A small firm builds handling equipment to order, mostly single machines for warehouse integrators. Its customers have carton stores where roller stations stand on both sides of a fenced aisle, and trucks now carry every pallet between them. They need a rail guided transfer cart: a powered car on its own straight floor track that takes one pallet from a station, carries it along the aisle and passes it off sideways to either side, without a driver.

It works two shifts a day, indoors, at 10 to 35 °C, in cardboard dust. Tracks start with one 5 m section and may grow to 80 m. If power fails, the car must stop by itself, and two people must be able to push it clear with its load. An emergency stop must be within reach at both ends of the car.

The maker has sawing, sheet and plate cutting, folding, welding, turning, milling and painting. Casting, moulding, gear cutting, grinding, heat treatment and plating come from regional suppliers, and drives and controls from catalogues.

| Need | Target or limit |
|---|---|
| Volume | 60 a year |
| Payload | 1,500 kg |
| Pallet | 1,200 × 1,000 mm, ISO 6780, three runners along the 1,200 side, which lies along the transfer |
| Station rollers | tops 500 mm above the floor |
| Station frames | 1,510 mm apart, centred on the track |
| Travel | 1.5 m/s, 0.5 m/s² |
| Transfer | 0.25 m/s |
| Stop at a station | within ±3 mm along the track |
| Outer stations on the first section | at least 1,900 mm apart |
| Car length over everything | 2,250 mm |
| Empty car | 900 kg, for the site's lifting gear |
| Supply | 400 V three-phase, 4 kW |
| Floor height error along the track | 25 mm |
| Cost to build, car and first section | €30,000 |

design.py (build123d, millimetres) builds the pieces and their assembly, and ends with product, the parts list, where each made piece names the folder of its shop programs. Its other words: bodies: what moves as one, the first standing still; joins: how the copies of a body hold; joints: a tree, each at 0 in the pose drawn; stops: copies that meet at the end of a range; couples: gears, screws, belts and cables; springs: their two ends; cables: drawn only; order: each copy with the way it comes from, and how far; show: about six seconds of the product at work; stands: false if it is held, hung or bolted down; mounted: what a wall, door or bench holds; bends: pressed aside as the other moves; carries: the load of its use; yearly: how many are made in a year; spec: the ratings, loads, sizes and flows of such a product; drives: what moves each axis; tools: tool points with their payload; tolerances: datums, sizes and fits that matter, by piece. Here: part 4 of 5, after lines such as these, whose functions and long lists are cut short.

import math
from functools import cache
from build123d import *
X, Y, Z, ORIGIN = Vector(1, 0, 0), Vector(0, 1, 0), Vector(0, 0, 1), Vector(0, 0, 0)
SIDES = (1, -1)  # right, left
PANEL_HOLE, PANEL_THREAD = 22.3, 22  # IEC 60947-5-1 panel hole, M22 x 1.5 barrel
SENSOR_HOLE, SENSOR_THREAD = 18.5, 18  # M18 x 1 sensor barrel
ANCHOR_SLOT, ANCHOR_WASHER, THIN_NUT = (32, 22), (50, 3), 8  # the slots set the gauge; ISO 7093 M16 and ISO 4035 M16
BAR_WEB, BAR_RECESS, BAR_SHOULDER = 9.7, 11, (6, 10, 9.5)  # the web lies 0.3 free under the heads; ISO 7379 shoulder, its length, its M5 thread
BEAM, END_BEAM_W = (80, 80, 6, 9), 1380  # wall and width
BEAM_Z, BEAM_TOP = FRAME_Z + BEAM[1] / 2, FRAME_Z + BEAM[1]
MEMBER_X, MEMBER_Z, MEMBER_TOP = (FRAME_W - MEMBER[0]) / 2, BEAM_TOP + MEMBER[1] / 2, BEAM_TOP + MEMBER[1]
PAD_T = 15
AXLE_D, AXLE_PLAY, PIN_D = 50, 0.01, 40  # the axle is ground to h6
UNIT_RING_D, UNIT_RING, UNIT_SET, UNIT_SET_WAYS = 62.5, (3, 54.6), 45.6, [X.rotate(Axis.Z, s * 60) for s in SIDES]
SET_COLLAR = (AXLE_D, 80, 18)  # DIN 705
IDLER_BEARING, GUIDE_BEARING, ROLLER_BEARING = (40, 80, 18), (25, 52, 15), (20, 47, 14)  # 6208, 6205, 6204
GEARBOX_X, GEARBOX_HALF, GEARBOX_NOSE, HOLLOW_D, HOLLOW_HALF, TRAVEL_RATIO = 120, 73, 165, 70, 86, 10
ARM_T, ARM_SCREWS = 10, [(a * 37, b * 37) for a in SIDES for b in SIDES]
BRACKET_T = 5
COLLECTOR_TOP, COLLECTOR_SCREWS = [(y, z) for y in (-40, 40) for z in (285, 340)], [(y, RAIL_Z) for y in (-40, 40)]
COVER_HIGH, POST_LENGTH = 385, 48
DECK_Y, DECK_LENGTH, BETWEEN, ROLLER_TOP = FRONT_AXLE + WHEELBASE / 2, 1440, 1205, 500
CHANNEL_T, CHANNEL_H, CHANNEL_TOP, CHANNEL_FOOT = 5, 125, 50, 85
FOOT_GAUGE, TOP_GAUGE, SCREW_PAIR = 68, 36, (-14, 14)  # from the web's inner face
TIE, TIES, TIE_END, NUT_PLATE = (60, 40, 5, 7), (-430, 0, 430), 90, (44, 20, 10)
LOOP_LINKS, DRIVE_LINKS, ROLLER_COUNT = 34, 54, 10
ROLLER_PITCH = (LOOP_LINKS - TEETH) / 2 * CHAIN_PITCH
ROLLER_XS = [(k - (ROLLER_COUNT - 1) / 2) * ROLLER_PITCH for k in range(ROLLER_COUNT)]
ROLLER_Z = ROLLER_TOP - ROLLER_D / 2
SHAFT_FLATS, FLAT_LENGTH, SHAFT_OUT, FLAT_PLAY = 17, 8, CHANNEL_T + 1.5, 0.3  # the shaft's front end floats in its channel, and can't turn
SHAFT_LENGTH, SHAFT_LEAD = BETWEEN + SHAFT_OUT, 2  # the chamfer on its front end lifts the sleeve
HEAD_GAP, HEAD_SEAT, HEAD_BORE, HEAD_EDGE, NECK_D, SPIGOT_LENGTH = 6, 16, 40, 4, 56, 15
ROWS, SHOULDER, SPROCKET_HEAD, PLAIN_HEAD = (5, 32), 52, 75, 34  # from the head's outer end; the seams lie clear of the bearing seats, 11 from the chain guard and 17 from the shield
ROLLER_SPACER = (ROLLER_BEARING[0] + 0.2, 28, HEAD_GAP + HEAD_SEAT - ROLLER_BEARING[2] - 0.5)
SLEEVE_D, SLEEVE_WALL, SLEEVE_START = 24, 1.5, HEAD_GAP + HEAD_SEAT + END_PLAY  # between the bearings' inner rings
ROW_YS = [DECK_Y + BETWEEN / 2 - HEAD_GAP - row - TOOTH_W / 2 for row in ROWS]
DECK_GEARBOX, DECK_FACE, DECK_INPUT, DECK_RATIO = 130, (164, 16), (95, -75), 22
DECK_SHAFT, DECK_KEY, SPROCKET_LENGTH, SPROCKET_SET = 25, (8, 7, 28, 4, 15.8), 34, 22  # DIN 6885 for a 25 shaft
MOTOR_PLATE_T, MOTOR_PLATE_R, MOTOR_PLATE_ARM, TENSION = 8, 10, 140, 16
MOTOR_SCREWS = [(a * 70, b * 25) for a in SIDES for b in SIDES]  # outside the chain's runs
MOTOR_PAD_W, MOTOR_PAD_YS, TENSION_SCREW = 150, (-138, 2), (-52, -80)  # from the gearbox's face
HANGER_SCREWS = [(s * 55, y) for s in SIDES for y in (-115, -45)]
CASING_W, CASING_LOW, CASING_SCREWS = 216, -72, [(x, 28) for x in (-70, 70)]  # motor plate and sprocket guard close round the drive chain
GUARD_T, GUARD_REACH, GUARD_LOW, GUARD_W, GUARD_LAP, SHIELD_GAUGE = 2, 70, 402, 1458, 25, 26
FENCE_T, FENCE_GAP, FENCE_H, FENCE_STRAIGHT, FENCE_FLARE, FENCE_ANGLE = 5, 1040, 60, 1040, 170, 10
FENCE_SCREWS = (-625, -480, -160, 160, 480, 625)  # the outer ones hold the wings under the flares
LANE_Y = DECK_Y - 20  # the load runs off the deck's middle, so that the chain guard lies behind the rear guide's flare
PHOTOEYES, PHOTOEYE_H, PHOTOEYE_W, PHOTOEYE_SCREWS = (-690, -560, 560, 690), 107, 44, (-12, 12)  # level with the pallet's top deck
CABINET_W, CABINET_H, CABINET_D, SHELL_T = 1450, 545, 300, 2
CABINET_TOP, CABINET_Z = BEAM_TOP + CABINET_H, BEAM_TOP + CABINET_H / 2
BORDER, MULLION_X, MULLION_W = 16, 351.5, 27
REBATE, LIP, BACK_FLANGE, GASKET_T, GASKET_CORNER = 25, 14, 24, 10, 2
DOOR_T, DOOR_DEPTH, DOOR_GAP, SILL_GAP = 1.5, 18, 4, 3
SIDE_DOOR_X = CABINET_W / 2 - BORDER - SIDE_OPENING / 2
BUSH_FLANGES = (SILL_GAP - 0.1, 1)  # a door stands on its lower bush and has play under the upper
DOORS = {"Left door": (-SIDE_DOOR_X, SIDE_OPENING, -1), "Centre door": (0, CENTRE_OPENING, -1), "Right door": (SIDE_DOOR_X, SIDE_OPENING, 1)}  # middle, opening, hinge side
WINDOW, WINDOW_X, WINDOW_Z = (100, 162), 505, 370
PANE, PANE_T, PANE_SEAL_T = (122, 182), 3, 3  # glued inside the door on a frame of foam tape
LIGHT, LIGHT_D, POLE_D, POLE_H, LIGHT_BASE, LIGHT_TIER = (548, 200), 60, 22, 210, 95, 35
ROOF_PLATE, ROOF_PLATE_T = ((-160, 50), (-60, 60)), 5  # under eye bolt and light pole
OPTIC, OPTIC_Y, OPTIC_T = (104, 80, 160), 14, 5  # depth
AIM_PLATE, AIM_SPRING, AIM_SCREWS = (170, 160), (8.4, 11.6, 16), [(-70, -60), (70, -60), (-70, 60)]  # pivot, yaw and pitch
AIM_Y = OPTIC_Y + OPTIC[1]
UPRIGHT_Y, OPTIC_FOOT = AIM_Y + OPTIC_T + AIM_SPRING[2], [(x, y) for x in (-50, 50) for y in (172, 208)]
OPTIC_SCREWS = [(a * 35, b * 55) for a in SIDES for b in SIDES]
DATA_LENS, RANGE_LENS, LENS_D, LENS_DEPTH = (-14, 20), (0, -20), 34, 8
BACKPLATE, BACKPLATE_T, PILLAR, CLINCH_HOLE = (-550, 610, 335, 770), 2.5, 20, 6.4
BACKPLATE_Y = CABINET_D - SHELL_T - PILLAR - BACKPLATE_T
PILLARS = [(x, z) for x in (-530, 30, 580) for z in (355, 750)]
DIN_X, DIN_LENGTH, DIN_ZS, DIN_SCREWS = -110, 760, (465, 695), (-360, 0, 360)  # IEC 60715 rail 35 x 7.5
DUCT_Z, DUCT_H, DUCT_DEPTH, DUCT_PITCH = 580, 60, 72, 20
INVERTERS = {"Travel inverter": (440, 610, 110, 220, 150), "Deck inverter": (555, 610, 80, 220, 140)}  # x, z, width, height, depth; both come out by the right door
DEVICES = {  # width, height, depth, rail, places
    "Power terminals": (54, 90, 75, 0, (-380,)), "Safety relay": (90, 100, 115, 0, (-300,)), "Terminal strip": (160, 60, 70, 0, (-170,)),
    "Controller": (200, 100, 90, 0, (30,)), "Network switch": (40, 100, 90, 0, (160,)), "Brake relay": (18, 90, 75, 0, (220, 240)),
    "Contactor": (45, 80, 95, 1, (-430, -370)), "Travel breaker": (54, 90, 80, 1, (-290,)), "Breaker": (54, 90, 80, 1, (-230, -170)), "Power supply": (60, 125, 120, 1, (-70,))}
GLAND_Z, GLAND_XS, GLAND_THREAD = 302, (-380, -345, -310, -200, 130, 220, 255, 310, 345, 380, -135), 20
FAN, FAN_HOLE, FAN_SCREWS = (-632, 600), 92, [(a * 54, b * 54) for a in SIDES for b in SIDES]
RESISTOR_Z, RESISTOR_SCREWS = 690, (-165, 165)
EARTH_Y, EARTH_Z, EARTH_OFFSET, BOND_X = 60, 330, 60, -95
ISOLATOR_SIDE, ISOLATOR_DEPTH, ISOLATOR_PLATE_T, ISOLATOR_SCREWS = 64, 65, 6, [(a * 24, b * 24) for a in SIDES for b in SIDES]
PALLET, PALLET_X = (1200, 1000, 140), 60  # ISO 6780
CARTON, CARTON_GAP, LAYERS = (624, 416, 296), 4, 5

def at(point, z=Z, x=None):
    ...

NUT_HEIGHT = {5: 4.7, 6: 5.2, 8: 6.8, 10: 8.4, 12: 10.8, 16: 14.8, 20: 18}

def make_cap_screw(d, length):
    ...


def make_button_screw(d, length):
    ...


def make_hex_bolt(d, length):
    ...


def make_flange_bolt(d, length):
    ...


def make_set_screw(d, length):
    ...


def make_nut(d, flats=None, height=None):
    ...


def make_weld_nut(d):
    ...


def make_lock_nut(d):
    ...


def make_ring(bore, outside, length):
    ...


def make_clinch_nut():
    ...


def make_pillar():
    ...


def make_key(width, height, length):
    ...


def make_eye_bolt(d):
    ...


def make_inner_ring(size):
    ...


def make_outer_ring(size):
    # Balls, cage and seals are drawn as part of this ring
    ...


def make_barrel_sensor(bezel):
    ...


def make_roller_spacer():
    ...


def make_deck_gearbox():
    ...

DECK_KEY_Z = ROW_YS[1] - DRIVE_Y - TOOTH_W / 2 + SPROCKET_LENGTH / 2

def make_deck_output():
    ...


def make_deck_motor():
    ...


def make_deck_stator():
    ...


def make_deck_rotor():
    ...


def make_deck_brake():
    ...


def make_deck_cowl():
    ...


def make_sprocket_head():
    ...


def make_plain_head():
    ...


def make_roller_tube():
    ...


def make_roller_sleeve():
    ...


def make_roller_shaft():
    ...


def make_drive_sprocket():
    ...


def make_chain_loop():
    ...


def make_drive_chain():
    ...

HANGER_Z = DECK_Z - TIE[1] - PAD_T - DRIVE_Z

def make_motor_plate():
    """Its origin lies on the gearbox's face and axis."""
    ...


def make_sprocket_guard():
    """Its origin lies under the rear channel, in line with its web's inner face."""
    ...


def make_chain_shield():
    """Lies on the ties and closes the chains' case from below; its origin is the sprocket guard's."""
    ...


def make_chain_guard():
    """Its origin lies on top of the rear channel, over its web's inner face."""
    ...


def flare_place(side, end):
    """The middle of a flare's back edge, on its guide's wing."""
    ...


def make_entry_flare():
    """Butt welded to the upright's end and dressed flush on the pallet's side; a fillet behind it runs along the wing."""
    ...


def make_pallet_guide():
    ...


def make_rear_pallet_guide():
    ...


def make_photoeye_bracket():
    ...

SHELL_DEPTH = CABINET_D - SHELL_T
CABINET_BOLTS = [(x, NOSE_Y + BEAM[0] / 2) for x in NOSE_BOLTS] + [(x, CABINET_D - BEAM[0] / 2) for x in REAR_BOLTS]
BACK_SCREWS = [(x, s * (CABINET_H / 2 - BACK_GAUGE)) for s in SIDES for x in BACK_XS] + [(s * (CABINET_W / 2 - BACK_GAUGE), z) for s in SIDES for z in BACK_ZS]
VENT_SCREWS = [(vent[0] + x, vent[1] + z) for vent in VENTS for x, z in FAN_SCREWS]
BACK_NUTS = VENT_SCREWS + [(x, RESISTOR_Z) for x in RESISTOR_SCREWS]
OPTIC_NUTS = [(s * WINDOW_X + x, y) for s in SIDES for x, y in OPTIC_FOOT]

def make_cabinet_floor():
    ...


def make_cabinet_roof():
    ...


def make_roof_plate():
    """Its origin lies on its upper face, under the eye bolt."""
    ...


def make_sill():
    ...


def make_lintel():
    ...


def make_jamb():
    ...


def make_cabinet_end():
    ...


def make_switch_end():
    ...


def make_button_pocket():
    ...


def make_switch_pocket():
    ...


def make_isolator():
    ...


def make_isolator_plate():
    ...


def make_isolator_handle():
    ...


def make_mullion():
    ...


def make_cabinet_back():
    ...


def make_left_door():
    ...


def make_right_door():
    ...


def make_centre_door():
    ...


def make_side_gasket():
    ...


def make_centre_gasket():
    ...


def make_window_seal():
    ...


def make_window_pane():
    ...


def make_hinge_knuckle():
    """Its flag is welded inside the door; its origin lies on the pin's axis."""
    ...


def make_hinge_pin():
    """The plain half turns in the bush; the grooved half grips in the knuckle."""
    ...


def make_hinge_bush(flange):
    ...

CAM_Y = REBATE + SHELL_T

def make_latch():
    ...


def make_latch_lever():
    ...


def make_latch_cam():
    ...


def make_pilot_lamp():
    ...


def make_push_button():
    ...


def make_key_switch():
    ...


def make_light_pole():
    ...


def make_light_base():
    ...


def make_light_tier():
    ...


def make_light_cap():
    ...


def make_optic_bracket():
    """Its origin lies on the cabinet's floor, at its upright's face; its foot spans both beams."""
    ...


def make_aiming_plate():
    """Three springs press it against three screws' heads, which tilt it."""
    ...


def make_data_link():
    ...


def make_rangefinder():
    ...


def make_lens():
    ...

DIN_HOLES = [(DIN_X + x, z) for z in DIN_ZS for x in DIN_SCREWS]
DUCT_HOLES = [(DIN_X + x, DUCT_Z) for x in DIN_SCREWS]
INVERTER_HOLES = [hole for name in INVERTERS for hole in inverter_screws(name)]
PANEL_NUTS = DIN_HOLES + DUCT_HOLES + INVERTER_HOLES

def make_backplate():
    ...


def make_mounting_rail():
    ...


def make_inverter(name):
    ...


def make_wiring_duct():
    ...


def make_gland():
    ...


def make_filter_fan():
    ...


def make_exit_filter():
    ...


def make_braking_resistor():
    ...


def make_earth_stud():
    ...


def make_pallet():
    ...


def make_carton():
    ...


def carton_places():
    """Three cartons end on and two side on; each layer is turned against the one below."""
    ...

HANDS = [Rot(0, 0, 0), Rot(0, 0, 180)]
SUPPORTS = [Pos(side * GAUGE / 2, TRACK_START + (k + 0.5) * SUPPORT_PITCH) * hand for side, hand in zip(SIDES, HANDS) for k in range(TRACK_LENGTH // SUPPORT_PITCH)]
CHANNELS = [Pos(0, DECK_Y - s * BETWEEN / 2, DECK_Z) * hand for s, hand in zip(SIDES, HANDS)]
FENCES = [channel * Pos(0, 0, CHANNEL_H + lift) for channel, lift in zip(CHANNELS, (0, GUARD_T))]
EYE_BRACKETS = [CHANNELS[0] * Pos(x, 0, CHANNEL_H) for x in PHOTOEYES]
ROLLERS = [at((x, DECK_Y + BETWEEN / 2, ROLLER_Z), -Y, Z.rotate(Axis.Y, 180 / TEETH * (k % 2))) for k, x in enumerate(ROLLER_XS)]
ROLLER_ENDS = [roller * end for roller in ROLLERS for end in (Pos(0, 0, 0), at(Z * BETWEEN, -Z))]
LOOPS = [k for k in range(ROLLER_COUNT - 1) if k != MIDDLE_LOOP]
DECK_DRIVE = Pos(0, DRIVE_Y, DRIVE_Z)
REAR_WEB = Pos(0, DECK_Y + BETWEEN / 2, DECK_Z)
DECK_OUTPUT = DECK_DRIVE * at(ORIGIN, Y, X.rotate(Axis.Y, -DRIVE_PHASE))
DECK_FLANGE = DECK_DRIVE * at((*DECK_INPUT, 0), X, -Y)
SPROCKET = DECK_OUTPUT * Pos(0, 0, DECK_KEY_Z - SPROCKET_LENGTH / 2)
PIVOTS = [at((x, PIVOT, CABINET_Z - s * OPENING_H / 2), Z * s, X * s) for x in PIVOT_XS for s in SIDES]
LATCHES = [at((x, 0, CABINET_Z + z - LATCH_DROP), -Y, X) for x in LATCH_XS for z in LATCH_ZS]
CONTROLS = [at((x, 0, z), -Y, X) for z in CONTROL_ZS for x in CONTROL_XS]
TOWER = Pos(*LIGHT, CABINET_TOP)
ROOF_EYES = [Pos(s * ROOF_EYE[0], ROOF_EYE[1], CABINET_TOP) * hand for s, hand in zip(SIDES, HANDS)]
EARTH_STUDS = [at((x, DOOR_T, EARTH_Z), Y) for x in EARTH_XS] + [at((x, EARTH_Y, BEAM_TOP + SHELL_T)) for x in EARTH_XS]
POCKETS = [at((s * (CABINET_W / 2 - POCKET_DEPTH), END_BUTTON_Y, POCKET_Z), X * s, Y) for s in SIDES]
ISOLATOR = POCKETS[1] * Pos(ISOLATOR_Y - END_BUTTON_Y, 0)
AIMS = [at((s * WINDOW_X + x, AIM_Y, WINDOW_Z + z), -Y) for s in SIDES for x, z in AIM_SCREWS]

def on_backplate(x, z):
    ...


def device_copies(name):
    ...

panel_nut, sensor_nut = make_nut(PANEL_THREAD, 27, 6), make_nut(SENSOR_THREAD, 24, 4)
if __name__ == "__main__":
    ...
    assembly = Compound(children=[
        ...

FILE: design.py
        *[channel * Pos(s * MEMBER_X + x, -FOOT_GAUGE, CHANNEL_T) * make_cap_screw(12, 20) for channel in CHANNELS for s in SIDES for x in SCREW_PAIR],  # Deck screw with thread lock
        *[roller * Pos(0, 0, HEAD_GAP + SPROCKET_HEAD) * make_roller_tube() for roller in ROLLERS],  # Roller tube
        *[end * Pos(0, 0, HEAD_GAP) * make_sprocket_head() for end in ROLLER_ENDS[::2]],  # Sprocket head
        *[end * Pos(0, 0, HEAD_GAP) * make_plain_head() for end in ROLLER_ENDS[1::2]],  # Plain head
        *[end * Pos(0, 0, HEAD_GAP + HEAD_SEAT - ROLLER_BEARING[2]) * make_outer_ring(ROLLER_BEARING) for end in ROLLER_ENDS],  # Roller bearing outer
        *[end * Pos(0, 0, HEAD_GAP + HEAD_SEAT - ROLLER_BEARING[2]) * make_inner_ring(ROLLER_BEARING) for end in ROLLER_ENDS],  # Roller bearing inner
        *[roller * Pos(0, 0, SLEEVE_START) * make_roller_sleeve() for roller in ROLLERS],  # Roller sleeve
        *[at(roller.position, -Y, X) * make_roller_shaft() for roller in ROLLERS],  # Roller shaft
        *[end * Pos(0, 0, HEAD_GAP + HEAD_SEAT - ROLLER_BEARING[2] - ROLLER_SPACER[2]) * make_roller_spacer() for end in ROLLER_ENDS],  # Roller spacer
        *[roller * at(Z * -CHANNEL_T, -Z) * make_cap_screw(12, 25) for roller in ROLLERS],  # Roller screw with thread lock
        *[roller * Pos(0, 0, SHAFT_LENGTH) * make_flange_bolt(12, 20) for roller in ROLLERS],  # Shaft screw with thread lock
        *[Pos(ROLLER_XS[k] + ROLLER_PITCH / 2, ROW_YS[1 - k % 2], ROLLER_Z) * HANDS[k % 2] * Rot(90, 0, 0) * make_chain_loop() for k in LOOPS],  # Chain loop
        Pos(0, ROW_YS[1], ROLLER_Z) * Rot(90, 0, 0) * make_drive_chain(),  # Drive chain-1
        DECK_DRIVE * make_motor_plate(),  # Motor plate-1
        *[DECK_DRIVE * at((x, y, HANGER_Z - MOTOR_PLATE_T), -Z) * make_cap_screw(10, 20) for x, y in HANGER_SCREWS],  # Hanger screw
        DECK_DRIVE * make_deck_gearbox(),  # Deck gearbox-1
        DECK_OUTPUT * make_deck_output(),  # Deck output-1
        DECK_FLANGE * make_deck_motor(),  # Deck motor-1
        DECK_FLANGE * make_deck_stator(),  # Deck stator-1
        DECK_FLANGE * make_deck_rotor(),  # Deck rotor-1
        DECK_FLANGE * make_deck_brake(),  # Deck brake-1
        DECK_FLANGE * make_deck_cowl(),  # Deck cowl-1
        *[DECK_DRIVE * at((x, MOTOR_PLATE_T, z), Y) * make_flange_bolt(8, 20) for x, z in MOTOR_SCREWS],  # Motor screw
        DECK_DRIVE * Pos(*TENSION_SCREW, DECK_GEARBOX / 2 + 65) * make_hex_bolt(10, 65),  # Tension screw-1
        DECK_DRIVE * Pos(*TENSION_SCREW, HANGER_Z + PAD_T) * make_nut(10),  # Tension nut-1
        DECK_OUTPUT * at((DECK_SHAFT / 2 - DECK_KEY[3], 0, DECK_KEY_Z), X, Z) * make_key(*DECK_KEY[:3]),  # Sprocket key-1
        SPROCKET * make_drive_sprocket(),  # Drive sprocket-1
        SPROCKET * at((DECK_SHAFT / 2 - DECK_KEY[3] + DECK_KEY[1] + 12, 0, SPROCKET_SET), X) * make_set_screw(8, 12),  # Sprocket screw-1
        REAR_WEB * make_sprocket_guard(),  # Sprocket guard-1

        *[REAR_WEB * at((x, y, -GUARD_T), -Z) * make_button_screw(5, 10) for x, y in CASING_SCREWS],  # Guard screw
        REAR_WEB * make_chain_shield(),  # Chain shield-1
        *[REAR_WEB * Pos(tie + x, -SHIELD_GAUGE, GUARD_T) * make_button_screw(5, 10) for tie in TIES[::2] for x in SCREW_PAIR],  # Guard screw
        REAR_WEB * Pos(0, 0, CHANNEL_H) * make_chain_guard(),  # Chain guard-1
        FENCES[0] * make_pallet_guide(),  # Pallet guide-1
        FENCES[1] * make_rear_pallet_guide(),  # Rear pallet guide-1
        *[fence * flare_place(side, end) * make_entry_flare() for fence, side in zip(FENCES, SIDES) for end in SIDES],  # Entry flare
        *[fence * Pos(x, -TOP_GAUGE, FENCE_T) * make_flange_bolt(8, 25) for fence in FENCES for x in FENCE_SCREWS],  # Fence screw
        *[channel * at((x, -TOP_GAUGE, CHANNEL_H - CHANNEL_T), -Z) * make_lock_nut(8) for channel in CHANNELS for x in FENCE_SCREWS],  # Fence nut
        *[place * make_photoeye_bracket() for place in EYE_BRACKETS],  # Photoeye bracket
        *[place * Pos(x, -TOP_GAUGE, BRACKET_T) * make_button_screw(5, 10) for place in EYE_BRACKETS for x in PHOTOEYE_SCREWS],  # Photoeye screw
        *[place * at(Z * PHOTOEYE_H, Y) * make_barrel_sensor(24) for place in EYE_BRACKETS],  # Photoeye
        *[place * at((0, -BRACKET_T, PHOTOEYE_H), -Y) * sensor_nut for place in EYE_BRACKETS],  # Sensor nut

        Pos(0, 0, BEAM_TOP) * make_cabinet_floor(),  # Cabinet floor-1
        Pos(0, 0, CABINET_TOP) * make_cabinet_roof(),  # Cabinet roof-1
        Pos(CABINET_W / 2, 0, CABINET_Z) * make_cabinet_end(),  # Cabinet end-1
        Pos(-CABINET_W / 2, 0, CABINET_Z) * Rot(0, 180, 0) * make_switch_end(),  # Switch end-1
        POCKETS[0] * make_button_pocket(),  # Button pocket-1
        POCKETS[1] * make_switch_pocket(),  # Switch pocket-1
        ISOLATOR * Pos(0, 0, -SHELL_T) * make_isolator(),  # Isolator-1
        ISOLATOR * make_isolator_plate(),  # Isolator plate-1
        ISOLATOR * make_isolator_handle(),  # Isolator handle-1
        *[ISOLATOR * Pos(x, y, ISOLATOR_PLATE_T) * make_button_screw(5, 16) for x, y in ISOLATOR_SCREWS],  # Isolator screw
        Pos(0, 0, BEAM_TOP) * make_sill(),  # Sill-1
        Pos(0, 0, CABINET_TOP) * Rot(0, 180, 0) * make_lintel(),  # Lintel-1
        *[Pos(s * CABINET_W / 2, 0, CABINET_Z) * Rot(0, 90 - 90 * s, 0) * make_jamb() for s in SIDES],  # Jamb
        *[Pos(s * MULLION_X, 0, CABINET_Z) * make_mullion() for s in SIDES],  # Mullion
        *[Pos(x, y, BEAM_TOP + SHELL_T) * make_weld_nut(10) for x, y in CABINET_BOLTS],  # Weld nut
        *[at((x, y, BEAM_TOP - BEAM[2]), -Z) * make_cap_screw(10, 20) for x, y in CABINET_BOLTS],  # Cabinet screw
        *[Pos(s * SIDE_DOOR_X, REBATE, CABINET_Z) * make_side_gasket() for s in (-1, 1)],  # Side gasket
        Pos(0, REBATE, CABINET_Z) * make_centre_gasket(),  # Centre gasket-1
        Pos(-SIDE_DOOR_X, 0, CABINET_Z) * make_left_door(),  # Left door-1
        Pos(0, 0, CABINET_Z) * make_centre_door(),  # Centre door-1
        Pos(SIDE_DOOR_X, 0, CABINET_Z) * make_right_door(),  # Right door-1
        *[Pos(s * WINDOW_X, DOOR_T + PANE_SEAL_T, WINDOW_Z) * make_window_seal() for s in (-1, 1)],  # Window seal
        *[Pos(s * WINDOW_X, DOOR_T + PANE_SEAL_T, WINDOW_Z) * make_window_pane() for s in (-1, 1)],  # Window pane
        *[pivot * make_hinge_bush(BUSH_FLANGES[0]) for pivot in PIVOTS[::2]],  # Hinge bush
        *[pivot * make_hinge_bush(BUSH_FLANGES[1]) for pivot in PIVOTS[1::2]],  # Top bush
        *[pivot * Pos(0, 0, SILL_GAP + 14) * make_hinge_knuckle() for pivot in PIVOTS],  # Hinge knuckle
        *[pivot * Pos(0, 0, -7) * make_hinge_pin() for pivot in PIVOTS],  # Hinge pin
        *[latch * make_latch() for latch in LATCHES],  # Latch
        *[latch * make_latch_lever() for latch in LATCHES],  # Latch lever
        *[latch * at(Z * -DOOR_T, -Z) * panel_nut for latch in LATCHES],  # Latch nut
        *[latch * Pos(0, 0, -CAM_Y) * HANDS[k > 3] * make_latch_cam() for k, latch in enumerate(LATCHES)],  # Latch cam
        *[latch * at(Z * (-CAM_Y - 4), -Z) * make_button_screw(6, 10) for latch in LATCHES],  # Cam screw
        *[place * make_pilot_lamp() for place in CONTROLS[:6]],  # Pilot lamp
        *[place * make_push_button() for place in CONTROLS[6:-1]],  # Push button
        CONTROLS[-1] * make_key_switch(),  # Key switch-1
        *[place * at(Z * -DOOR_T, -Z) * panel_nut for place in CONTROLS],  # Control nut
        *[stud * make_earth_stud() for stud in EARTH_STUDS],  # Earth stud
        *[stud * Pos(0, 0, 2) * make_nut(6) for stud in EARTH_STUDS],  # Earth nut
        at((BOND_X, SHELL_DEPTH, GLAND_Z), -Y) * make_hex_bolt(6, 16),  # Earth bolt-1
        at((BOND_X, CABINET_D, GLAND_Z), Y) * make_nut(6),  # Earth nut-7
        *[eye * make_eye_bolt(10) for eye in ROOF_EYES],  # Roof eye
        *[eye * Pos(0, 0, -SHELL_T) * make_roof_plate() for eye in ROOF_EYES],  # Roof plate
        *[eye * at(Z * (-SHELL_T - ROOF_PLATE_T), -Z) * make_nut(10) for eye in ROOF_EYES],  # Eye nut
        TOWER * make_light_pole(),  # Light pole-1
        TOWER * Pos(0, 0, POLE_H) * make_light_base(),  # Light base-1
        TOWER * Pos(0, 0, POLE_H + LIGHT_BASE) * make_light_tier(),  # Green light-1
        TOWER * Pos(0, 0, POLE_H + LIGHT_BASE + LIGHT_TIER) * make_light_tier(),  # Amber light-1
        TOWER * Pos(0, 0, POLE_H + LIGHT_BASE + 2 * LIGHT_TIER) * make_light_tier(),  # Red light-1
        TOWER * Pos(0, 0, POLE_H + LIGHT_BASE + 3 * LIGHT_TIER) * make_light_cap(),  # Light cap-1
        TOWER * at(Z * (-SHELL_T - ROOF_PLATE_T), -Z) * panel_nut,  # Pole nut-1
        *[Pos(s * WINDOW_X, UPRIGHT_Y, BEAM_TOP + SHELL_T) * make_optic_bracket() for s in SIDES],  # Optic bracket
        *[Pos(s * WINDOW_X, AIM_Y, WINDOW_Z) * make_aiming_plate() for s in SIDES],  # Aiming plate
        *[aim * at(Z * -OPTIC_T, -Z) * make_ring(*AIM_SPRING) for aim in AIMS],  # Aiming spring
        *[aim * make_cap_screw(6, 30) for aim in AIMS],  # Aiming screw
        Pos(WINDOW_X, OPTIC_Y, WINDOW_Z) * make_rangefinder(),  # Rangefinder-1
        at((WINDOW_X + RANGE_LENS[0], OPTIC_Y + LENS_DEPTH + 4, WINDOW_Z + RANGE_LENS[1]), -Y) * make_lens(),  # Rangefinder lens-1
        Pos(-WINDOW_X, OPTIC_Y, WINDOW_Z) * make_data_link(),  # Data link-1
        at((DATA_LENS[0] - WINDOW_X, OPTIC_Y + LENS_DEPTH + 4, WINDOW_Z + DATA_LENS[1]), -Y) * make_lens(),  # Data link lens-1
        *[at((s * WINDOW_X + x, AIM_Y + OPTIC_T, WINDOW_Z + z), Y) * make_cap_screw(5, 12) for s in SIDES for x, z in OPTIC_SCREWS],  # Optic screw
        *[at((x, y, BEAM_TOP), -Z) * make_weld_nut(5) for x, y in OPTIC_NUTS],  # Floor nut
        *[Pos(x, y, BEAM_TOP + SHELL_T + OPTIC_T) * make_cap_screw(5, 12) for x, y in OPTIC_NUTS],  # Optic foot screw
        Pos(0, SHELL_DEPTH, CABINET_Z) * make_cabinet_back(),  # Cabinet back-1
        *[at((x, SHELL_DEPTH - SHELL_T, CABINET_Z + z), -Y) * make_weld_nut(5) for x, z in BACK_SCREWS],  # Flange nut
        *[at((x, SHELL_DEPTH, z), -Y, X) * make_nut(5) for x, z in BACK_NUTS],  # Back nut
        *[at((x, CABINET_D, CABINET_Z + z), Y) * make_button_screw(5, 10) for x, z in BACK_SCREWS],  # Back screw
        *[at((x, SHELL_DEPTH, z), -Y) * make_pillar() for x, z in PILLARS],  # Pillar
        *[at((x, CABINET_D, z), Y) * make_button_screw(8, 10) for x, z in PILLARS],  # Pillar screw
        on_backplate(0, 0) * make_backplate(),  # Backplate-1
        *[on_backplate(x, z) * at(Y * BACKPLATE_T, Y) * make_clinch_nut() for x, z in PANEL_NUTS],  # Clinch nut
        *[at((x, BACKPLATE_Y, z), -Y) * make_button_screw(8, 10) for x, z in PILLARS],  # Backplate screw
        *[on_backplate(DIN_X, z) * make_mounting_rail() for z in DIN_ZS],  # Mounting rail
        on_backplate(DIN_X, DUCT_Z) * make_wiring_duct(),  # Wiring duct-1
        *[on_backplate(x, z) * at(Y * -t, -Y) * make_button_screw(5, 10) for places, t in ((DIN_HOLES, 1), (DUCT_HOLES, 2), (INVERTER_HOLES, 3)) for x, z in places],  # Panel screw
        on_backplate(*INVERTERS["Travel inverter"][:2]) * make_inverter("Travel inverter"),  # Travel inverter-1
        on_backplate(*INVERTERS["Deck inverter"][:2]) * make_inverter("Deck inverter"),  # Deck inverter-1
        *device_copies("Power terminals"),  # Power terminals
        *device_copies("Safety relay"),  # Safety relay
        *device_copies("Terminal strip"),  # Terminal strip
        *device_copies("Controller"),  # Controller
        *device_copies("Network switch"),  # Network switch
        *device_copies("Brake relay"),  # Brake relay
        *device_copies("Contactor"),  # Contactor
        *device_copies("Travel breaker"),  # Travel breaker
        *device_copies("Breaker"),  # Breaker
        *device_copies("Power supply"),  # Power supply
        *[at((x, CABINET_D, GLAND_Z), Y, Z) * make_gland() for x in GLAND_XS],  # Gland
        *[at((x, SHELL_DEPTH, GLAND_Z), -Y, Z) * make_nut(GLAND_THREAD, 24, 4) for x in GLAND_XS],  # Gland nut
        at((FAN[0], CABINET_D, FAN[1]), Y, X) * make_filter_fan(),  # Filter fan-1
        at((-FAN[0], CABINET_D, FAN[1]), Y, X) * make_exit_filter(),  # Exit filter-1
        *[at((x, CABINET_D + 6, z), Y) * make_cap_screw(5, 16) for x, z in VENT_SCREWS],  # Fan screw
        Pos(0, CABINET_D, RESISTOR_Z) * make_braking_resistor(),  # Braking resistor-1
        *[at((x, CABINET_D + 2, RESISTOR_Z), Y) * make_button_screw(5, 10) for x in RESISTOR_SCREWS],  # Resistor screw

        Pos(PALLET_X, LANE_Y, ROLLER_TOP) * make_pallet(),  # Pallet-1
        *[place * make_carton() for place in carton_places()],  # Carton
    ])


# Pieces

S235, S355, DC01, C45, TURNING = "mild steel S235", "structural steel S355", "steel DC01", "steel C45", "free-cutting steel 11SMnPb30"
WHITE, GREY, BLACK, ZINC, DARK = "#cfcfc6 paint", "#8b8886 paint", "#1c1c1e paint", "zinc steel", "blackened steel"
MOTOR_BLUE, DEVICE_GREY, PLASTIC, TREAD = "#46607a paint", "#b9bcbf plastic", "#1b1b1d plastic", "#6e4636 plastic"

MADE = {
    (S355, GREY): ["Right rail", "Left rail"],
    (S235, GREY): ["Chair", "Sole plate"],
    (S355, "#d9b520 paint"): ["End stop"],
    (S235, "#d9b520 paint"): ["Stop post", "Post foot", "Post cap"],
    (S235, WHITE): ["Right member", "Left member", "End beam", "Cabinet beam", "Middle beam", "Cabinet arm", "Leg", "Foot", "Wheel pad", "Deck pad", "Torque lug", "Drive plate", "Drive cheek",
                    "Idler plate", "Idler cheek", "Bracket web", "Guide angle", "Sensor bracket", "Switch bracket", "Collector plate", "Deck channel", "Chain channel", "Deck tie", "Motor plate",
                    "Pallet guide", "Rear pallet guide", "Entry flare", "Backing bar", "Nut plate", "Motor pad", "Roof plate"],
    (S235, ZINC): ["Hook", "Keeper", "Torque arm", "Roller tube", "Plain head", "Photoeye bracket"],
    (S235, BLACK): ["Optic bracket", "Aiming plate", "Limit flag", "Slow flag"],
    (DC01, WHITE): ["Cabinet floor", "Cabinet roof", "Cabinet end", "Switch end", "Button pocket", "Switch pocket", "Sill", "Lintel", "Jamb", "Mullion", "Cabinet back",
                    "Left door", "Centre door", "Right door", "Right cover", "Left cover", "Rear cover", "Chain guard", "Chain shield", "Sprocket guard"],
    ("galvanised steel DX51D", ZINC): ["Backplate", "Cable tray", "Rear tray"],
    (C45, DARK): ["Drive hub", "Idler hub", "Guide hub", "Idler pin", "Guide pin", "Drive sprocket"],
    (C45, "steel"): ["Roller shaft"],
    (S235, "steel"): ["Roller sleeve"],
    (C45, ZINC): ["Sprocket head"],
    ("alloy steel 42CrMo4", "steel"): ["Drive axle"],
    (TURNING, DARK): ["Idler sleeve", "Idler spacer", "Guide spacer", "Roller spacer"],
    ("foam", "black rubber"): ["Side gasket", "Centre gasket", "Window seal"],
}

STANDARD = {
    "ISO4762 M5x12": ["Junction screw", "Optic screw", "Optic foot screw", "Plate screw"], "ISO4762 M5x16": ["Fan screw"], "ISO4762 M6x12": ["Sensor screw"], "ISO4762 M6x16": ["Bar screw"],
    "ISO4762 M6x30": ["Aiming screw"], "ISO4762 M6x45": ["Clamp screw"], "ISO7380 M5x16": ["Isolator screw", "Post screw"],
    "ISO4762 M8x16": ["Keeper screw with thread lock", "Collector screw"], "ISO4762 M8x20": ["Tie screw"],
    "ISO4762 M10x20": ["Cabinet screw", "Hanger screw"], "ISO4762 M10x25": ["Hook screw", "Arm screw"], "ISO4762 M12x20": ["Deck screw with thread lock"],
    "ISO4762 M12x25": ["Roller screw with thread lock"], "ISO4762 M12x30": ["Bracket screw", "Angle screw"], "ISO4762 M14x30": ["Bearing screw"],
    "ISO7380 M5x10": ["Back screw", "Panel screw", "Resistor screw", "Tray screw", "Cover screw", "Guard screw", "Photoeye screw"],
    "ISO7380 M6x10": ["Cam screw"], "ISO7380 M8x10": ["Pillar screw", "Backplate screw"], "ISO4017 M6x10": ["Earth screw"], "ISO4017 M6x16": ["Earth bolt"],
    "ISO4017 M10x20": ["Guide screw with thread lock"], "ISO4017 M10x65": ["Tension screw"], "ISO4017 M12x55": ["Jack screw"], "ISO4017 M12x60": ["Torque bolt"],
    "ISO4026 M10x10": ["Ring set screw"], "ISO4026 M8x12": ["Sprocket screw"], "ISO4026 M10x16": ["Collar screw"], "CLINCH M5": ["Clinch nut"],
    "ISO4032 M5": ["Back nut"], "ISO4032 M6": ["Earth nut"], "ISO4032 M10": ["Tension nut", "Eye nut"], "ISO4032 M12": ["Flag nut", "Jack nut"], "ISO4032 M16": ["Stop nut"],
    "ISO7040 M8": ["Fence nut"], "ISO7040 M12": ["Torque nut"], "ISO7040 M20": ["Guide nut"],
    # The rail anchors stand 30 higher while the track is levelled, and are then cut off below the hooks
    # Spots more than 14 low take jack screws M12x70, which come with the track
    "ROD M16x50": ["Rail anchor"], "ROD M16x55": ["Stop anchor"], "ROD M12x90": ["Flag anchor"],  # grade 8.8; the 125 of each that are bonded in the concrete are left off
    "BEARING 6204": ["Roller bearing outer", "Roller bearing inner"], "BEARING 6205": ["Guide bearing outer", "Guide bearing inner"],
}


def male(d, pitch, start, end):
    return {"male": True, "d": d, "pitch": pitch, "from": list(start), "to": list(end)}


def female(d, pitch, start, end):
    return {**male(d, pitch, start, end), "male": False}


def bought(name, finish, grams, *threads, **more):
    return {"bought": name, "finish": finish, "grams": grams, **({"threads": list(threads)} if threads else {}), **more}


TRAVEL_UNIT = "helical-bevel gearbox 10:1, hollow shaft 50, with brake motor 400 V 3 kW 1430 rpm IP55, brake 20 N m with long spring-return hand release, encoder 1024 pulses"
DECK_UNIT = "helical-bevel gearbox 22:1 with brake motor 400 V 0.55 kW 1380 rpm IP55, brake 5 N m"
BAR_UNIT, TOWER_UNIT = "shrouded conductor bar, 4 poles, 400 V 60 A, with feed box", "LED stack light 60 mm, 24 V 4 W, red, amber, green, on a pole"
RANGE_UNIT, DATA_UNIT = "laser distance sensor 24 V 6 W, 100 m, Ethernet and SSI", "optical data link 24 V 5 W, 100 m, Ethernet"
LATCH_UNIT, FLANGE_UNIT, IDLER_UNIT = "quarter-turn cabinet latch with lever and detent", "flange bearing unit UCF210", "ball bearing 6208-2RS, 40 x 80 x 18"
HANDLE_UNIT = "main switch handle, red on yellow, with detent, for a padlock"
PANEL_BARREL, SENSOR_BARREL = male(PANEL_THREAD, 1.5, (0, 0, 0), (0, 0, -16)), male(SENSOR_THREAD, 1, (0, 0, 0), (0, 0, -46))
PANEL_NUT = bought("panel nut M22 x 1.5", ZINC, 11, female(PANEL_THREAD, 1.5, (0, 0, 0), (0, 0, 6)))
OPTIC_THREADS = [female(5, 0.8, (x, OPTIC[1], z), (x, OPTIC[1] - 12, z)) for x, z in OPTIC_SCREWS]

BOUGHT = {
    "Conductor bar": bought(BAR_UNIT, PLASTIC, 8500, material="PVC"),
    "Conductor": bought(BAR_UNIT, "copper", 1030, material="copper"),
    "Bar cap": bought("insulating end cap for the 4 pole bar", PLASTIC, 110, material="PVC"),
    "Bar shoulder screw": bought("shoulder screw ISO 7379 6 x 10, thread M5", DARK, 6, male(5, 0.8, (0, 0, 0), (0, 0, -BAR_SHOULDER[2]))),
    "Levelling nut": bought("thin nut ISO 4035 M16 with large washer ISO 7093", ZINC, 60, female(16, 2, (0, 0, 0), (0, 0, ANCHOR_WASHER[1] + THIN_NUT))),
    "Anchor nut": bought("nut ISO 4032 M16 with large washer ISO 7093", ZINC, 75, female(16, 2, (0, 0, 0), (0, 0, ANCHOR_WASHER[1] + NUT_HEIGHT[16]))),
    "Collector": bought("sprung current collector, 4 poles with doubled copper-graphite shoes, 400 V 2 x 25 A", PLASTIC, 900, *[female(8, 1.25, (0, y, 0), (14, y, 0)) for y, _ in COLLECTOR_SCREWS]),
    "Buffer": bought("cellular polyurethane buffer 70 x 70 with M12 stud", "black rubber", 220, male(12, 1.75, (0, 0, 0), (0, 0, -14))),
    "Member plug": bought("ribbed tube plug 120 x 80", PLASTIC, 40, material="LDPE"),
    "Beam plug": bought("ribbed tube plug 80 x 80", PLASTIC, 28, material="LDPE"),
    "Rail plug": bought("ribbed tube plug 120 x 80, for thick walls", PLASTIC, 40, material="LDPE"),
    "Tie plug": bought("ribbed tube plug 60 x 40", PLASTIC, 11, material="LDPE"),
    "Lifting eye": bought("eye bolt DIN 580 M16", ZINC, 280, male(16, 2, (0, 0, 0), (0, 0, -27))),
    "Roof eye": bought("eye bolt DIN 580 M10", ZINC, 110, male(10, 1.5, (0, 0, 0), (0, 0, -17))),
    "Rail brush": bought("strip brush 90 wide on a slotted holder, nylon bristles", PLASTIC, 90),
    "Tyre": bought("press-on band 200/80-160, polyurethane 95 Shore A on a steel ring, 1400 kg", TREAD, 2300),
    "Guide tyre": bought("press-on band 150/35-120, polyurethane 95 Shore A on a steel ring, 450 kg", TREAD, 600),
    "Bracket shim": bought("pack of slotted steel shims 36 x 36, 0.1 to 1 thick, 3 in all", "stainless steel", 23),
    "Bracket dowel": bought("hardened dowel pin ISO 8735 10 m6 x 28, with M6 pulling thread", "steel", 14),
    "Locking assembly": bought("self-centring shaft locking assembly 50 x 80, slit clamping cones, 6 screws M8, 1500 N m", "steel", 1100),
    "Gearbox key": bought("parallel key DIN 6885 A 14 x 9 x 100", "steel", 96),
    "Sprocket key": bought("parallel key DIN 6885 A 8 x 7 x 28", "steel", 12),
    "Flange bearing": bought(FLANGE_UNIT, "#2f5d45 paint", 1950, material="cast iron"),
    "Flange bearing ring": bought(FLANGE_UNIT, "steel", 450, *[female(10, 1.5, Z * UNIT_SET + way * (AXLE_D / 2), Z * UNIT_SET + way * (UNIT_RING_D / 2)) for way in UNIT_SET_WAYS]),
    "Set collar": bought("set collar DIN 705 A 50", ZINC, 420, female(10, 1.5, (AXLE_D / 2, 0, SET_COLLAR[2] / 2), (SET_COLLAR[1] / 2, 0, SET_COLLAR[2] / 2))),
    "Idler bearing outer": bought(IDLER_UNIT, "steel", 250),
    "Idler bearing inner": bought(IDLER_UNIT, "steel", 120),
    "Guide washer": bought("large washer ISO 7093 M10", ZINC, 12),
    **{name: bought(f"hexagon flange bolt DIN 6921 M{d} x {length}, 8.8", ZINC, grams, male(d, pitch, (0, 0, 0), (0, 0, -length))) for name, d, pitch, length, grams in (
        ("Brush screw", 8, 1.25, 16, 14), ("Motor screw", 8, 1.25, 20, 15), ("Fence screw", 8, 1.25, 25, 17), ("Shaft screw with thread lock", 12, 1.75, 20, 42))},
    "Travel gearbox": bought(TRAVEL_UNIT, MOTOR_BLUE, 17000, *[female(10, 1.5, (-GEARBOX_HALF, y, z), (17 - GEARBOX_HALF, y, z)) for y, z in ARM_SCREWS]),
    "Travel output": bought(TRAVEL_UNIT, "steel", 5500),
    "Travel motor": bought(TRAVEL_UNIT, MOTOR_BLUE, 6000),
    "Travel stator": bought(TRAVEL_UNIT, "copper", 13000),
    "Travel rotor": bought(TRAVEL_UNIT, "steel", 8000),
    "Travel brake": bought(TRAVEL_UNIT, DARK, 4000),
    "Travel cowl": bought(TRAVEL_UNIT, MOTOR_BLUE, 700),
    "Brake release": bought(TRAVEL_UNIT, ZINC, 650),
    "Release spring": bought(TRAVEL_UNIT, "steel", 1),  # drawn as a ring
    "Travel encoder": bought(TRAVEL_UNIT, "aluminium", 300),
    "Rubber bush": bought("rubber-metal bush 12 x 40 x 24", "black rubber", 70),
    "Deck gearbox": bought(DECK_UNIT, MOTOR_BLUE, 4500, *[female(8, 1.25, (x, 0, z), (x, -DECK_FACE[1], z)) for x, z in MOTOR_SCREWS]),
    "Deck output": bought(DECK_UNIT, "steel", 1900),
    "Deck motor": bought(DECK_UNIT, MOTOR_BLUE, 2200),
    "Deck stator": bought(DECK_UNIT, "copper", 4200),
    "Deck rotor": bought(DECK_UNIT, "steel", 2500),
    "Deck brake": bought(DECK_UNIT, DARK, 1400),
    "Deck cowl": bought(DECK_UNIT, MOTOR_BLUE, 400),
    "Chain loop": bought(f"roller chain 10B-1, {LOOP_LINKS} links", DARK, 500),
    "Drive chain": bought(f"roller chain 10B-1, {DRIVE_LINKS} links", DARK, 770),
    "Obstacle sensor": bought("photoelectric obstacle sensor M18, 24 V 1 W, 4 m", PLASTIC, 60, SENSOR_BARREL),
    **{name: bought("inductive safety switch M18, two channels, on only over metal, 24 V 0.3 W, 8 mm", DARK, 60, SENSOR_BARREL) for name in ("Limit switch", "Slow-down switch")},
    "Photoeye": bought("diffuse photoelectric sensor M18, 24 V 0.7 W, 1 m", PLASTIC, 50, SENSOR_BARREL),
    "Sensor nut": bought("sensor nut M18 x 1", ZINC, 8, female(SENSOR_THREAD, 1, (0, 0, 0), (0, 0, 4))),
    "Junction box": bought("sensor distribution box, 6 x M12, 24 V, with plugs and blanking caps", "#d9b520 plastic", 240),
    "Cable clamp": bought("twin cable clamp for 5 mm leads", PLASTIC, 25, material="PP"),
    "Cover post": bought("hexagon spacer M5 x 48, 10 across flats, male-female", ZINC, 31, male(5, 0.8, (0, 0, 0), (0, 0, -8)), female(5, 0.8, (0, 0, POST_LENGTH), (0, 0, POST_LENGTH - 14))),
    "Pillar": bought("hexagon spacer M8 x 20, tapped through", ZINC, 15, female(8, 1.25, (0, 0, 0), (0, 0, PILLAR))),
    "Emergency stop button": bought("emergency stop button 22 mm, 2 NC contacts, 24 V 3 A", "#c8201c plastic", 75, PANEL_BARREL),
    "Pilot lamp": bought("LED pilot lamp 22 mm, 24 V 0.4 W", "#b4b4ae plastic", 25, PANEL_BARREL),
    "Push button": bought("push button 22 mm, 24 V 3 A", "stainless steel", 40, PANEL_BARREL),
    "Key switch": bought("key switch 22 mm, spring return, 2 NO contacts, 24 V 3 A", "stainless steel", 70, PANEL_BARREL),
    **{name: PANEL_NUT for name in ("Button nut", "Latch nut", "Control nut", "Pole nut")},
    "Weld nut": bought("weld nut DIN 929 M10", WHITE, 11, female(10, 1.5, (0, 0, -0.8), (0, 0, 8)), material=S235),
    **{name: bought("weld nut DIN 929 M5", WHITE, 2, female(5, 0.8, (0, 0, -0.8), (0, 0, 4)), material=S235) for name in ("Flange nut", "Floor nut")},
    # Earth studs with their lugs' seats, the knuckles' bores and the doors' holes are masked against the powder
    "Earth stud": bought("weld stud M6 x 12 for earthing", "copper", 4, male(6, 1, (0, 0, 2), (0, 0, 14)), material=S235),
    "Hinge knuckle": bought("weld-on hinge knuckle for a 6 mm pin", WHITE, 20, material=S235),
    "Hinge pin": bought("grooved pin ISO 8745 6 x 32, half-length taper grooves", "steel", 7),
    "Hinge bush": bought("flanged plain bush 6 x 8 x 8", PLASTIC, 1, material="acetal (POM)"),
    "Top bush": bought("flanged plain bush 6 x 8 x 6", PLASTIC, 1, material="acetal (POM)"),
    "Window pane": bought("anti-reflective glass 122 x 182 x 3", "clear", 165, material="glass"),
    "Aiming spring": bought("compression spring DIN 2098, wire 1.6, 10 across, free length 26, 12 N/mm", "steel", 4),  # fitted at 16 it presses with 120 N; drawn as a ring
    "Latch": bought(LATCH_UNIT, "chrome", 95, PANEL_BARREL),
    "Latch lever": bought(LATCH_UNIT, "chrome", 65, female(6, 1, (0, 0, -CAM_Y - 3.8), (0, 0, 10.2 - CAM_Y))),
    "Latch cam": bought("ramped cam 46 mm for a quarter-turn latch", ZINC, 30),
    "Light pole": bought(TOWER_UNIT, "aluminium", 150, PANEL_BARREL),
    "Light base": bought(TOWER_UNIT, "#e2e2dc plastic", 140),
    "Green light": bought(TOWER_UNIT, "#5fe06e plastic", 50),
    "Amber light": bought(TOWER_UNIT, "#d9952a plastic", 50),
    "Red light": bought(TOWER_UNIT, "#7e1c14 plastic", 50),
    "Light cap": bought(TOWER_UNIT, "#e2e2dc plastic", 20),
    "Rangefinder": bought(RANGE_UNIT, PLASTIC, 1400, *OPTIC_THREADS),
    "Rangefinder lens": bought(RANGE_UNIT, "#e0282a plastic", 15),
    "Data link": bought(DATA_UNIT, PLASTIC, 1200, *OPTIC_THREADS),
    "Data link lens": bought(DATA_UNIT, "#f5962e plastic", 15),
    "Mounting rail": bought("top-hat rail IEC 60715, 35 x 7.5 x 760", ZINC, 260),
    "Wiring duct": bought("slotted wiring duct 60 x 72 x 760", "#8f9498 plastic", 300, material="PVC"),
    "Travel inverter": bought("frequency inverter 400 V 4 kW 9.5 A, with its own cooling fan, encoder input, brake chopper and safe torque off", "#3a3d42 plastic", 2600),
    "Deck inverter": bought("frequency inverter 400 V 0.75 kW 2.4 A, with safe torque off", "#3a3d42 plastic", 1600),
    "Isolator": bought("main switch, 3 poles and earth terminal, 400 V 32 A, for panel mounting, with terminal covers", DEVICE_GREY, 250, *[female(5, 0.8, (x, y, 0), (x, y, -12)) for x, y in ISOLATOR_SCREWS]),
    "Isolator plate": bought(HANDLE_UNIT, "#e3c21c plastic", 30),
    "Isolator handle": bought(HANDLE_UNIT, "#c8201c plastic", 30),
    "Power terminals": bought("terminal block, 3 phases and earth, 400 V 32 A, for top-hat rail", DEVICE_GREY, 150),
    "Travel breaker": bought("circuit breaker, 3 poles, 400 V 16 A, for top-hat rail", "#e6e6e2 plastic", 350),
    "Breaker": bought("circuit breaker, 3 poles, 400 V 6 A, for top-hat rail", "#e6e6e2 plastic", 350),
    "Contactor": bought("contactor, 3 poles, 400 V 18 A, coil 24 V with suppressor, for top-hat rail", DEVICE_GREY, 480),
    "Power supply": bought("power supply 400 V to 24 V 10 A, for top-hat rail", "aluminium", 1000),
    "Safety relay": bought("configurable two-channel safety relay 24 V with delayed contacts and a speed monitor for two sensors (incremental and SSI), for top-hat rail", "#e3c21c plastic", 570),
    "Terminal strip": bought("terminal strip, 30 ways with earth and 24 V fuses, for top-hat rail", DEVICE_GREY, 350),
    "Controller": bought("programmable controller 24 V 12 W, 32 inputs, 24 outputs, Ethernet, for top-hat rail", "#55606b plastic", 750),
    "Network switch": bought("Ethernet switch 24 V 3 W, 8 ports, for top-hat rail", "#55606b plastic", 250),
    "Brake relay": bought("brake rectifier relay 400 V 2 A, coil 24 V, for top-hat rail", "#3a66a8 plastic", 100),
    "Gland": bought("cable gland M20 x 1.5", PLASTIC, 12, male(GLAND_THREAD, 1.5, (0, 0, 0), (0, 0, -9))),
    "Gland nut": bought("gland nut M20 x 1.5", PLASTIC, 3, female(GLAND_THREAD, 1.5, (0, 0, 0), (0, 0, 4))),
    "Filter fan": bought("filter fan 24 V 4 W, 92 x 92", DEVICE_GREY, 300),
    "Exit filter": bought("exit filter 92 x 92", DEVICE_GREY, 90),
    "Braking resistor": bought("braking resistor 100 ohm 400 W in a ventilated cage, with thermal switch", ZINC, 1500),
    "Pallet": bought("plastic pallet 1200 x 1000", "#232a52 plastic", 18000, material="HDPE", prop=True),
    "Carton": bought("filled carton 624 x 416 x 296", "#b59c55 paint", 15000, material="card", prop=True),
}

PIECES = {
    **{name: {"folder": name.lower().replace(" ", "_"), "material": material, "finish": finish} for (material, finish), names in MADE.items() for name in names},
    **{name: {"bought": standard} for standard, names in STANDARD.items() for name in names},
    **BOUGHT,
}


def n(name, *numbers):
    return [f"{name}-{k}" for k in numbers or (1,)]


def upto(name, count, first=1):
    return n(name, *range(first, first + count))


def pair(name, k):
    return upto(name, 2, 2 * k - 1)


def ones(*names):
    return [f"{name}-1" for name in names]


def joined(how, firsts, seconds):
    """Joins one to each of many, or two lists in step."""
    count = max(len(firsts), len(seconds))
    return [[firsts[k * len(firsts) // count], seconds[k * len(seconds) // count], how] for k in range(count)]


# Joins; welds are MIG fillets, TIG on the cabinet, and the studs and nuts on sheet are projection welded.
# On the car, every screw that has no lock nut or spring to hold it is set with thread lock.

PER_RAIL, ROLLER_NUMBERS = len(SUPPORTS) // 2, range(1, ROLLER_COUNT + 1)
RAILS, MEMBERS, DOOR_COPIES = ones("Right rail", "Left rail"), ones("Right member", "Left member"), ones(*DOORS)
PLATES, CHEEKS = upto("Drive plate", 2) + upto("Idler plate", 2), upto("Drive cheek", 2) + upto("Idler cheek", 2)
SHELLS, SILLS, GASKETS = ones("Cabinet floor", "Cabinet roof"), ones("Sill", "Lintel"), ["Side gasket-1", "Centre gasket-1", "Side gasket-2"]
CABINET_ENDS, POCKET_COPIES = ones("Cabinet end", "Switch end"), ones("Button pocket", "Switch pocket")
FENCE_COPIES = ones("Pallet guide", "Rear pallet guide")
DEVICE_COPIES = [[copy for name, size in DEVICES.items() if size[3] == rail for copy in upto(name, len(size[4]))] for rail in (0, 1)]

JOINS = [
    *joined("weld", RAILS, upto("Chair", len(SUPPORTS))), *joined("weld", upto("Chair", len(SUPPORTS)), upto("Sole plate", len(SUPPORTS))),
    *joined("weld", n("End beam"), upto("Cabinet arm", 2)), *joined("weld", n("Cabinet beam"), upto("Cabinet arm", 2) + upto("Torque lug", 2)),
    *joined("weld", MEMBERS, upto("Cabinet arm", 2)), *joined("weld", MEMBERS, n("Middle beam")), *joined("weld", MEMBERS, n("End beam", 2)),
    *joined("weld", upto("End beam", 2), upto("Backing bar", 4)), *joined("weld", upto("Deck tie", 3), upto("Nut plate", 6)), *joined("weld", n("Deck tie", 2), n("Motor pad")),
    *joined("weld", upto("End beam", 2), upto("Leg", 4)), *joined("weld", upto("Leg", 4), upto("Foot", 4)),
    *joined("weld", MEMBERS * 2, upto("Wheel pad", 4)), *joined("weld", MEMBERS * 2, upto("Deck pad", 4)),
    *joined("press", MEMBERS * 2 + n("Middle beam", 1, 1), upto("Member plug", 6)), *joined("press", n("End beam", 1, 1, 2, 2) + upto("Cabinet arm", 2), upto("Beam plug", 6)),
    *joined("press", RAILS * 2, upto("Rail plug", 4)), *joined("press", upto("Deck tie", 3) * 2, upto("Tie plug", 6)),
    *joined("weld", PLATES, upto("Bracket web", 8)), *joined("weld", CHEEKS, upto("Bracket web", 8)), *joined("press", upto("Wheel pad", 4), upto("Bracket dowel", 8)),
    *joined("press", upto("Drive hub", 2) + upto("Idler hub", 2), upto("Tyre", 4)), *joined("press", upto("Idler hub", 2), upto("Idler bearing outer", 4)),
    *joined("press", upto("Guide hub", 4), upto("Guide tyre", 4)), *joined("press", upto("Guide hub", 4), upto("Guide bearing outer", 8)),
    *joined("clamp", upto("Drive hub", 2), upto("Locking assembly", 2)), *joined("clamp", n("Drive axle"), upto("Locking assembly", 2)), *joined("press", n("Torque arm"), n("Rubber bush")),
    *joined("weld", upto("Roller tube", ROLLER_COUNT), upto("Sprocket head", ROLLER_COUNT)), *joined("weld", upto("Roller tube", ROLLER_COUNT), upto("Plain head", ROLLER_COUNT)),
    *[join for k in ROLLER_NUMBERS for join in joined("press", n("Sprocket head", k) + n("Plain head", k), pair("Roller bearing outer", k))],
    *joined("weld", FENCE_COPIES, upto("Entry flare", 4)),
    *joined("weld", upto("Post foot", 2), upto("Stop post", 2)), *joined("weld", upto("Stop post", 2), upto("Post cap", 2)),
    *joined("weld", SHELLS * 2, CABINET_ENDS), *joined("weld", SHELLS, SILLS), *joined("weld", CABINET_ENDS, upto("Jamb", 2)), *joined("weld", SILLS * 2, upto("Mullion", 2)),
    *joined("weld", n("Cabinet floor"), upto("Weld nut", 6) + upto("Floor nut", len(OPTIC_NUTS)) + upto("Earth stud", 3, 4)), *joined("weld", DOOR_COPIES, upto("Earth stud", 3)),
    *joined("weld", SHELLS[::-1], upto("Flange nut", 8)), *joined("weld", CABINET_ENDS, upto("Flange nut", 4, 9)), *joined("weld", CABINET_ENDS, POCKET_COPIES),

    # The gaskets are self-adhesive, and stick to jambs and mullions too
    *[join for sill in SILLS for join in joined("glue", [sill], GASKETS)], *joined("glue", DOOR_COPIES[::2], upto("Window seal", 2)), *joined("glue", upto("Window seal", 2), upto("Window pane", 2)),
    *joined("press", n("Backplate"), upto("Clinch nut", len(PANEL_NUTS))),
    *joined("weld", DOOR_COPIES, upto("Hinge knuckle", 6)), *joined("press", upto("Hinge knuckle", 6), upto("Hinge pin", 6)), *joined("press", SILLS, upto("Hinge bush", 3) + upto("Top bush", 3)),
    *joined("snap", n("Mounting rail", 1), DEVICE_COPIES[0]), *joined("snap", n("Mounting rail", 2), DEVICE_COPIES[1]),
    *joined("rests", n("Pallet"), upto("Carton", 5)),
    *[[f"Carton-{k + 1}", f"Carton-{j + 1}", "rests"] for k, a in enumerate(carton_places()) for j, b in enumerate(carton_places())
      if j // 5 == k // 5 - 1 and abs(a.position.X - b.position.X) < CARTON[1] and abs(a.position.Y - b.position.Y) < CARTON[1]],
]


# Order of assembly; each weldment is drilled in line and coated before anything is screwed or pressed on, which has no step here

def put(copies, way=None, travel=60):
    return {"put": copies} if way is None else {"put": copies, "from": list(way), "travel": travel}


def carry(copies, *moves):
    return {"put": copies, "path": [list(move) for move in moves]}


def built(name, way, travel, steps):
    """A group that is built aside, then fitted."""
    return [{"group": name, "steps": steps}, put([f"@{name}"], way, travel)]


def bearing(name, k):
    return n(f"{name} bearing outer", k) + n(f"{name} bearing inner", k)


def rail_steps(k):
    first = PER_RAIL * (k - 1) + 1
    return built(f"rail {k}", Z, 200, [put([RAILS[k - 1]]), put(upto("Chair", PER_RAIL, first), -Z), put(upto("Sole plate", PER_RAIL, first), -Z),
                                       put(upto("Jack nut", PER_RAIL, first), Z, 150), put(upto("Jack screw", PER_RAIL, first), Z, 150), put(n("Earth screw", k), X * -SIDES[k - 1], 120)])


def bracket_steps(k, out):
    return [put([PLATES[k - 1]]), put(pair("Bracket web", k), -out, 130), put([CHEEKS[k - 1]], -out)]


def hook_steps(k):
    inward = Y if k <= 2 else -Y
    return [put(n("Hook", k), inward), put(pair("Hook screw", k), inward), put(n("Rail brush", k), -inward), put(pair("Brush screw", k), -inward)]


def idler_steps(k):
    out = X * SIDES[k - 1]
    wheel = [put(n("Idler hub", k)), put(n("Tyre", k + 2), out, 100), put(bearing("Idler", 2 * k - 1), out), put(n("Idler sleeve", k), -out, 100), put(bearing("Idler", 2 * k), -out)]
    steps = [*bracket_steps(k + 2, out), *built(f"idler {k}", -Z, 220, wheel), put(pair("Idler spacer", k), -Z, 150),
             put(n("Idler pin", k), -out, 160), put(n("Keeper", k), Z, 100), put(pair("Keeper screw with thread lock", k), -out), *hook_steps(k + 2)]
    return [{"group": f"idler bracket {k}", "steps": steps}, carry([f"@idler bracket {k}"], Y * -40, Z * -300)]


def driven_wheel_steps(k):
    out = X * SIDES[k - 1]
    return [*built(f"drive bracket {k}", out, 220, [
        *bracket_steps(k, out), put(n("Flange bearing", k) + n("Flange bearing ring", k), -out), put(upto("Bearing screw", 4, 4 * k - 3), -out, 80),
        *built(f"driven wheel {k}", -Z, 220, [put(n("Drive hub", k)), put(n("Tyre", k), out, 100)]), *hook_steps(k)]),
        put(n("Locking assembly", k), out, 120)]


def guide_steps(k):
    roller = [put(n("Guide hub", k)), put(n("Guide tyre", k), Z), put(bearing("Guide", 2 * k - 1), Z), put(n("Guide spacer", k), -Z), put(bearing("Guide", 2 * k), -Z)]
    return built(f"guide {k}", -Z, 200, [put(n("Guide pin", k)), *built(f"guide roller {k}", -Z, 60, roller), put(n("Guide washer", k), -Z), put(n("Guide screw with thread lock", k), -Z)])


def tie_steps(k):
    pad = [put(n("Motor pad"), -Z)] if k == 2 else []
    return built(f"tie {k}", -Z, 60, [put(n("Deck tie", k)), put(n("Nut plate", 2 * k - 1), -Y), put(n("Nut plate", 2 * k), Y), *pad])


def roller_steps(k):
    steps = [
        put(n("Roller tube", k)), put(n("Sprocket head", k), Y), put(n("Plain head", k), -Y), put(bearing("Roller", 2 * k - 1), Y),
        put(n("Roller sleeve", k), -Y, BETWEEN), put(bearing("Roller", 2 * k), -Y), put(n("Roller shaft", k), Y, BETWEEN + 20), put(n("Roller spacer", 2 * k - 1), Y), put(n("Roller spacer", 2 * k), -Y)]
    return [{"group": f"roller {k}", "steps": steps}, carry([f"@roller {k}"], Y * FLAT_LENGTH, Z * 150)]


def post_steps(k):
    return built(f"stop post {k}", Z, 60, [put(n("Post foot", k)), put(n("Stop post", k), Z), put(n("Post cap", k), Z),
                                           put(n("Emergency stop button", k), Z), put(n("Button nut", k), -Z, 240)])


def fence_steps(k):
    return built(f"fence {k}", Z, 60, [put([FENCE_COPIES[k - 1]]), put(pair("Entry flare", k), Z)])
